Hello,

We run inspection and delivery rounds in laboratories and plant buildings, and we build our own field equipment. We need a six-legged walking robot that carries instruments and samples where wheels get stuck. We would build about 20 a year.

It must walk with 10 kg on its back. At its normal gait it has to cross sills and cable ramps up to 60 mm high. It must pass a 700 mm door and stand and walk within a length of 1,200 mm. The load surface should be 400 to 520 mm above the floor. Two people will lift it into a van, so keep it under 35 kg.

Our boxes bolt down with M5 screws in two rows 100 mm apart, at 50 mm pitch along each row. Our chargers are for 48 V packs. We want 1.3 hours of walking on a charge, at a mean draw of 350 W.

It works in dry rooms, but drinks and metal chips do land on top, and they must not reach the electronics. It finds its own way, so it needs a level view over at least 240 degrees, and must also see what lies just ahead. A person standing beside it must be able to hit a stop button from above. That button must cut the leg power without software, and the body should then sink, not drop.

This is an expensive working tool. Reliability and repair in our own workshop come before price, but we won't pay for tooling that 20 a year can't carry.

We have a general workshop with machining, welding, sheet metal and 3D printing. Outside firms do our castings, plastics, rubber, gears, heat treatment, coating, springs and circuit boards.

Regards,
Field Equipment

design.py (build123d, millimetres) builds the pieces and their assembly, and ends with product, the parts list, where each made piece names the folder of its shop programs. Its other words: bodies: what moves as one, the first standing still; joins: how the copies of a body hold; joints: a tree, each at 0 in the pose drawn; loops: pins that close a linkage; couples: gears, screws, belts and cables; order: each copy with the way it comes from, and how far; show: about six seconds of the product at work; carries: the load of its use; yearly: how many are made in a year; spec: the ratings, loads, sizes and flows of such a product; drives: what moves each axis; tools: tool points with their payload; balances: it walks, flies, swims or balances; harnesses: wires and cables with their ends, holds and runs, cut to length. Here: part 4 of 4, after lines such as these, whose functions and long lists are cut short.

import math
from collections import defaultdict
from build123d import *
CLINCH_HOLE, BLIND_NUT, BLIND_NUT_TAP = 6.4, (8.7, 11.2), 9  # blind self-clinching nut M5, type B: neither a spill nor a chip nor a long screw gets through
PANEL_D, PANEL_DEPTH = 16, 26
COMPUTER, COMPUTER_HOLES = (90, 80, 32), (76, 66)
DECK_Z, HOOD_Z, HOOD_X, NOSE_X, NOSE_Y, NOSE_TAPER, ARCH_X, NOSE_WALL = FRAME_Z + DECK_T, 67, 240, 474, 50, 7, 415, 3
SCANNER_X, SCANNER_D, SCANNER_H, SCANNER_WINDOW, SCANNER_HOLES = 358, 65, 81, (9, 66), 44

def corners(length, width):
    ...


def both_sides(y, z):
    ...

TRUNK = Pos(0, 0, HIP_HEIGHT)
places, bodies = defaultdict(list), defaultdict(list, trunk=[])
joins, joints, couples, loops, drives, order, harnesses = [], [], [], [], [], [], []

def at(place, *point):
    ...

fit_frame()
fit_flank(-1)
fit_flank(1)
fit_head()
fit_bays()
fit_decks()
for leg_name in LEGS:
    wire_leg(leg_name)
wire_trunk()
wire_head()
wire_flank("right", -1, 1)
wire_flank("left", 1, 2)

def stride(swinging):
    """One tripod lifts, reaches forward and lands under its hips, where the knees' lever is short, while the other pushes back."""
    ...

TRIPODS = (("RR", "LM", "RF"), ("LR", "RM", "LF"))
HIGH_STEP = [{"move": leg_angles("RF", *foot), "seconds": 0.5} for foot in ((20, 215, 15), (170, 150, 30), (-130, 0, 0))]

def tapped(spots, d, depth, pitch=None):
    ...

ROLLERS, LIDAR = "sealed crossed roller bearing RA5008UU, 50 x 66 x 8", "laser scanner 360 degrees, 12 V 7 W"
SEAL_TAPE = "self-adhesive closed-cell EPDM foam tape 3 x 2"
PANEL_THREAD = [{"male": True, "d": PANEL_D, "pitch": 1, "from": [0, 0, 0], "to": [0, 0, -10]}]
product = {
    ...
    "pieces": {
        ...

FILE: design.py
        "Knee shim": {"bought": "shim ring DIN 988 12 x 18 x 0.2, from a set of 0.1 to 0.5", "finish": "steel", "material": "spring steel", "grams": 0.2},
        "Wave washer": {"bought": "wave spring washer for 13 mm ball bearings, 10.2 x 12.8 x 0.15, free height 0.9, 20 N at 0.5", "finish": "steel", "material": "spring steel", "grams": 0.1},
        "Rod needle bearing": {"bought": "drawn cup needle roller bearing HK0808", "finish": "steel", "grams": 2.7},
        "Crank journal": {"bought": "ISO2338 8x28"},
        "Rod pin": {"bought": "hardened ground dowel pin ISO 8734 8x16", "finish": "steel", "material": "bearing steel 100Cr6", "grams": 6.2},
        "Stop pin": {"bought": "hardened ground dowel pin ISO 8734 4x10", "finish": "steel", "material": "bearing steel 100Cr6", "grams": 1},
        "Ring key": {"bought": "ISO2338 2x10"},
        "Barrel key": {"bought": "ISO2338 3x16"},
        "Foot pin": {"bought": "ISO2338 6x24"},
        "Thigh dowel": {"bought": "ISO2338 3x10"},
        "Sunk screw M3x8": {"bought": "ISO10642 M3x8"},
        "Sunk screw M3x10": {"bought": "ISO10642 M3x10"},
        "Sunk screw M4x10": {"bought": "ISO10642 M4x10"},
        "Sunk screw M4x16": {"bought": "ISO10642 M4x16"},
        "Sunk screw M4x20": {"bought": "ISO10642 M4x20"},
        "Sunk screw M4x30": {"bought": "ISO10642 M4x30"},
        "Cap screw M3x20": {"bought": "ISO4762 M3x20"},
        "Cap screw M3x35": {"bought": "ISO4762 M3x35"},
        "Cap screw M4x12": {"bought": "ISO4762 M4x12"},
        "Cap screw M4x16": {"bought": "ISO4762 M4x16"},
        "Button screw M3x5": {"bought": "ISO7380 M3x5"},
        "Button screw M3x6": {"bought": "ISO7380 M3x6"},
        "Button screw M3x8": {"bought": "ISO7380 M3x8"},
        "Button screw M3x10": {"bought": "ISO7380 M3x10"},
        "Button screw M3x16": {"bought": "ISO7380 M3x16"},
        "Button screw M4x10": {"bought": "ISO7380 M4x10"},
        "Button screw M4x30": {"bought": "ISO7380 M4x30"},
        "Tapping screw": {"bought": "TAPPING 2.9x16"},
        "Standoff": {"bought": "STANDOFF M3x10"},
        "Payload nut": {"bought": "blind self-clinching nut B-M5-2, closed end", "finish": "zinc steel", "material": "mild steel S235", "grams": 3, "threads": tapped([(0, 0)], 5, BLIND_NUT_TAP, 0.8)},
        "Rear deck seal": {"bought": SEAL_TAPE + ", 388 long", "finish": "black rubber", "material": "foam", "grams": 0.4},
        "Front deck seal": {"bought": SEAL_TAPE + ", 164 long", "finish": "black rubber", "material": "foam", "grams": 0.2},
        "Cross seal": {"bought": SEAL_TAPE + ", 151 long", "finish": "black rubber", "material": "foam", "grams": 0.2},
        "Fan nut": {"bought": "ISO4032 M3"},
        "Cable clip": {"bought": "nylon P-clip 5.5 mm", "finish": "black plastic", "material": "PA6", "grams": 0.5},
        "Tie mount": {"bought": "self-adhesive cable tie mount 10 x 10", "finish": "black plastic", "material": "PA6", "grams": 0.2},
        "Leg grommet": {"bought": "slit rubber grommet 5.5 x 16 x 2.5", "finish": "black rubber", "material": "rubber", "grams": 0.8},
        "Head grommet": {"bought": "rubber grommet 13 x 16 x 2.5", "finish": "black rubber", "material": "rubber", "grams": 0.7},
        "Battery": {"bought": "cased lithium-ion battery pack 13S2P 48 V 10 Ah 40 A with BMS protection and thermistor", "finish": "#23324a plastic", "grams": 2150},
        "Battery pad": {"bought": "self-adhesive foam tape 20 x 3", "finish": "black rubber", "material": "foam", "grams": 0.9},
        "Air filter": {"bought": "open-cell filter foam 96 x 90 x 3 with adhesive rim", "finish": "black rubber", "material": "foam", "grams": 0.8},
        "Belly pad": {"bought": "FOOT 16x6"},
        "Computer": {"bought": "embedded computer 12 V 20 W with Wi-Fi radio", "finish": "aluminium", "grams": 240, "threads": tapped(corners(*COMPUTER_HOLES), 3, 10)},
        "Fan": {"bought": "fan 40 x 10, 12 V 1 W", "finish": "black plastic", "grams": 14},
        "LED strip": {"bought": "LED strip 12 V 0.5 W with leads", "finish": "white plastic", "grams": 1},
        "Stop button": {"bought": "emergency stop button 16 mm, latching, two NC contacts, 60 V 1 A", "finish": "red plastic", "grams": 18, "threads": PANEL_THREAD},
        "Power switch": {"bought": "latching push switch 16 mm, 60 V 3 A", "finish": "stainless steel", "grams": 14, "threads": PANEL_THREAD},
        "Charge socket": {"bought": "charge socket GX16, 2 poles, 125 V 7 A", "finish": "nickel", "grams": 11, "threads": PANEL_THREAD},
        "Panel nut": {"bought": "panel nut M16x1", "finish": "nickel", "grams": 2.5, "threads": tapped([(0, 0)], PANEL_D, 3, 1)},
        "Scanner": {"bought": LIDAR, "finish": "aluminium", "grams": 300, "threads": tapped(both_sides(SCANNER_HOLES / 2, 0), 4, 10)},
        "Scanner window": {"bought": LIDAR, "finish": "#15101a plastic", "grams": 27},
        "Depth camera": {"bought": "stereo depth camera module USB 5 V 2 W", "finish": "black plastic", "grams": 25},
        "Aerial": {"bought": "Wi-Fi whip aerial, panel mount, with coax lead", "finish": "black plastic", "grams": 12,
                   "threads": [{"male": True, "d": 6, "pitch": 0.75, "from": [0, 0, 0], "to": [0, 0, -12]}]},
        "Aerial nut": {"bought": "ISO4035 M6x0.75"},
    },
    "bodies": dict(bodies),
    "joins": joins,
    "joints": joints,
    "loops": loops,
    "couples": couples,
    # Walking on tripods with 10 kg aboard, at most and rms: a knee 27 and 12.5 N m, a hip 28 and 11, a roll drive 17 and 12; on six feet a knee holds 11.
    "drives": drives,
    "harnesses": harnesses,
    "order": order,
    "balances": True,
    "tools": [{"on": "Rear deck-1", "at": at(TRUNK, 0, 0, DECK_Z), "payload_kg": 10}],
    "carries": [{"on": ["Rear deck-1"], "newtons": 100}],
    "show": stride(TRIPODS[0]) + stride(TRIPODS[1]) + stride(TRIPODS[0]) + stride(TRIPODS[1]) + HIGH_STEP,
    "spec": {"grams": 27000, "volts": 48, "watts": 350, "run_hours": 1.3, "loads": [{"on": "Foot-1", "newtons": 215, "way": [0, 0, 1]}]},
}
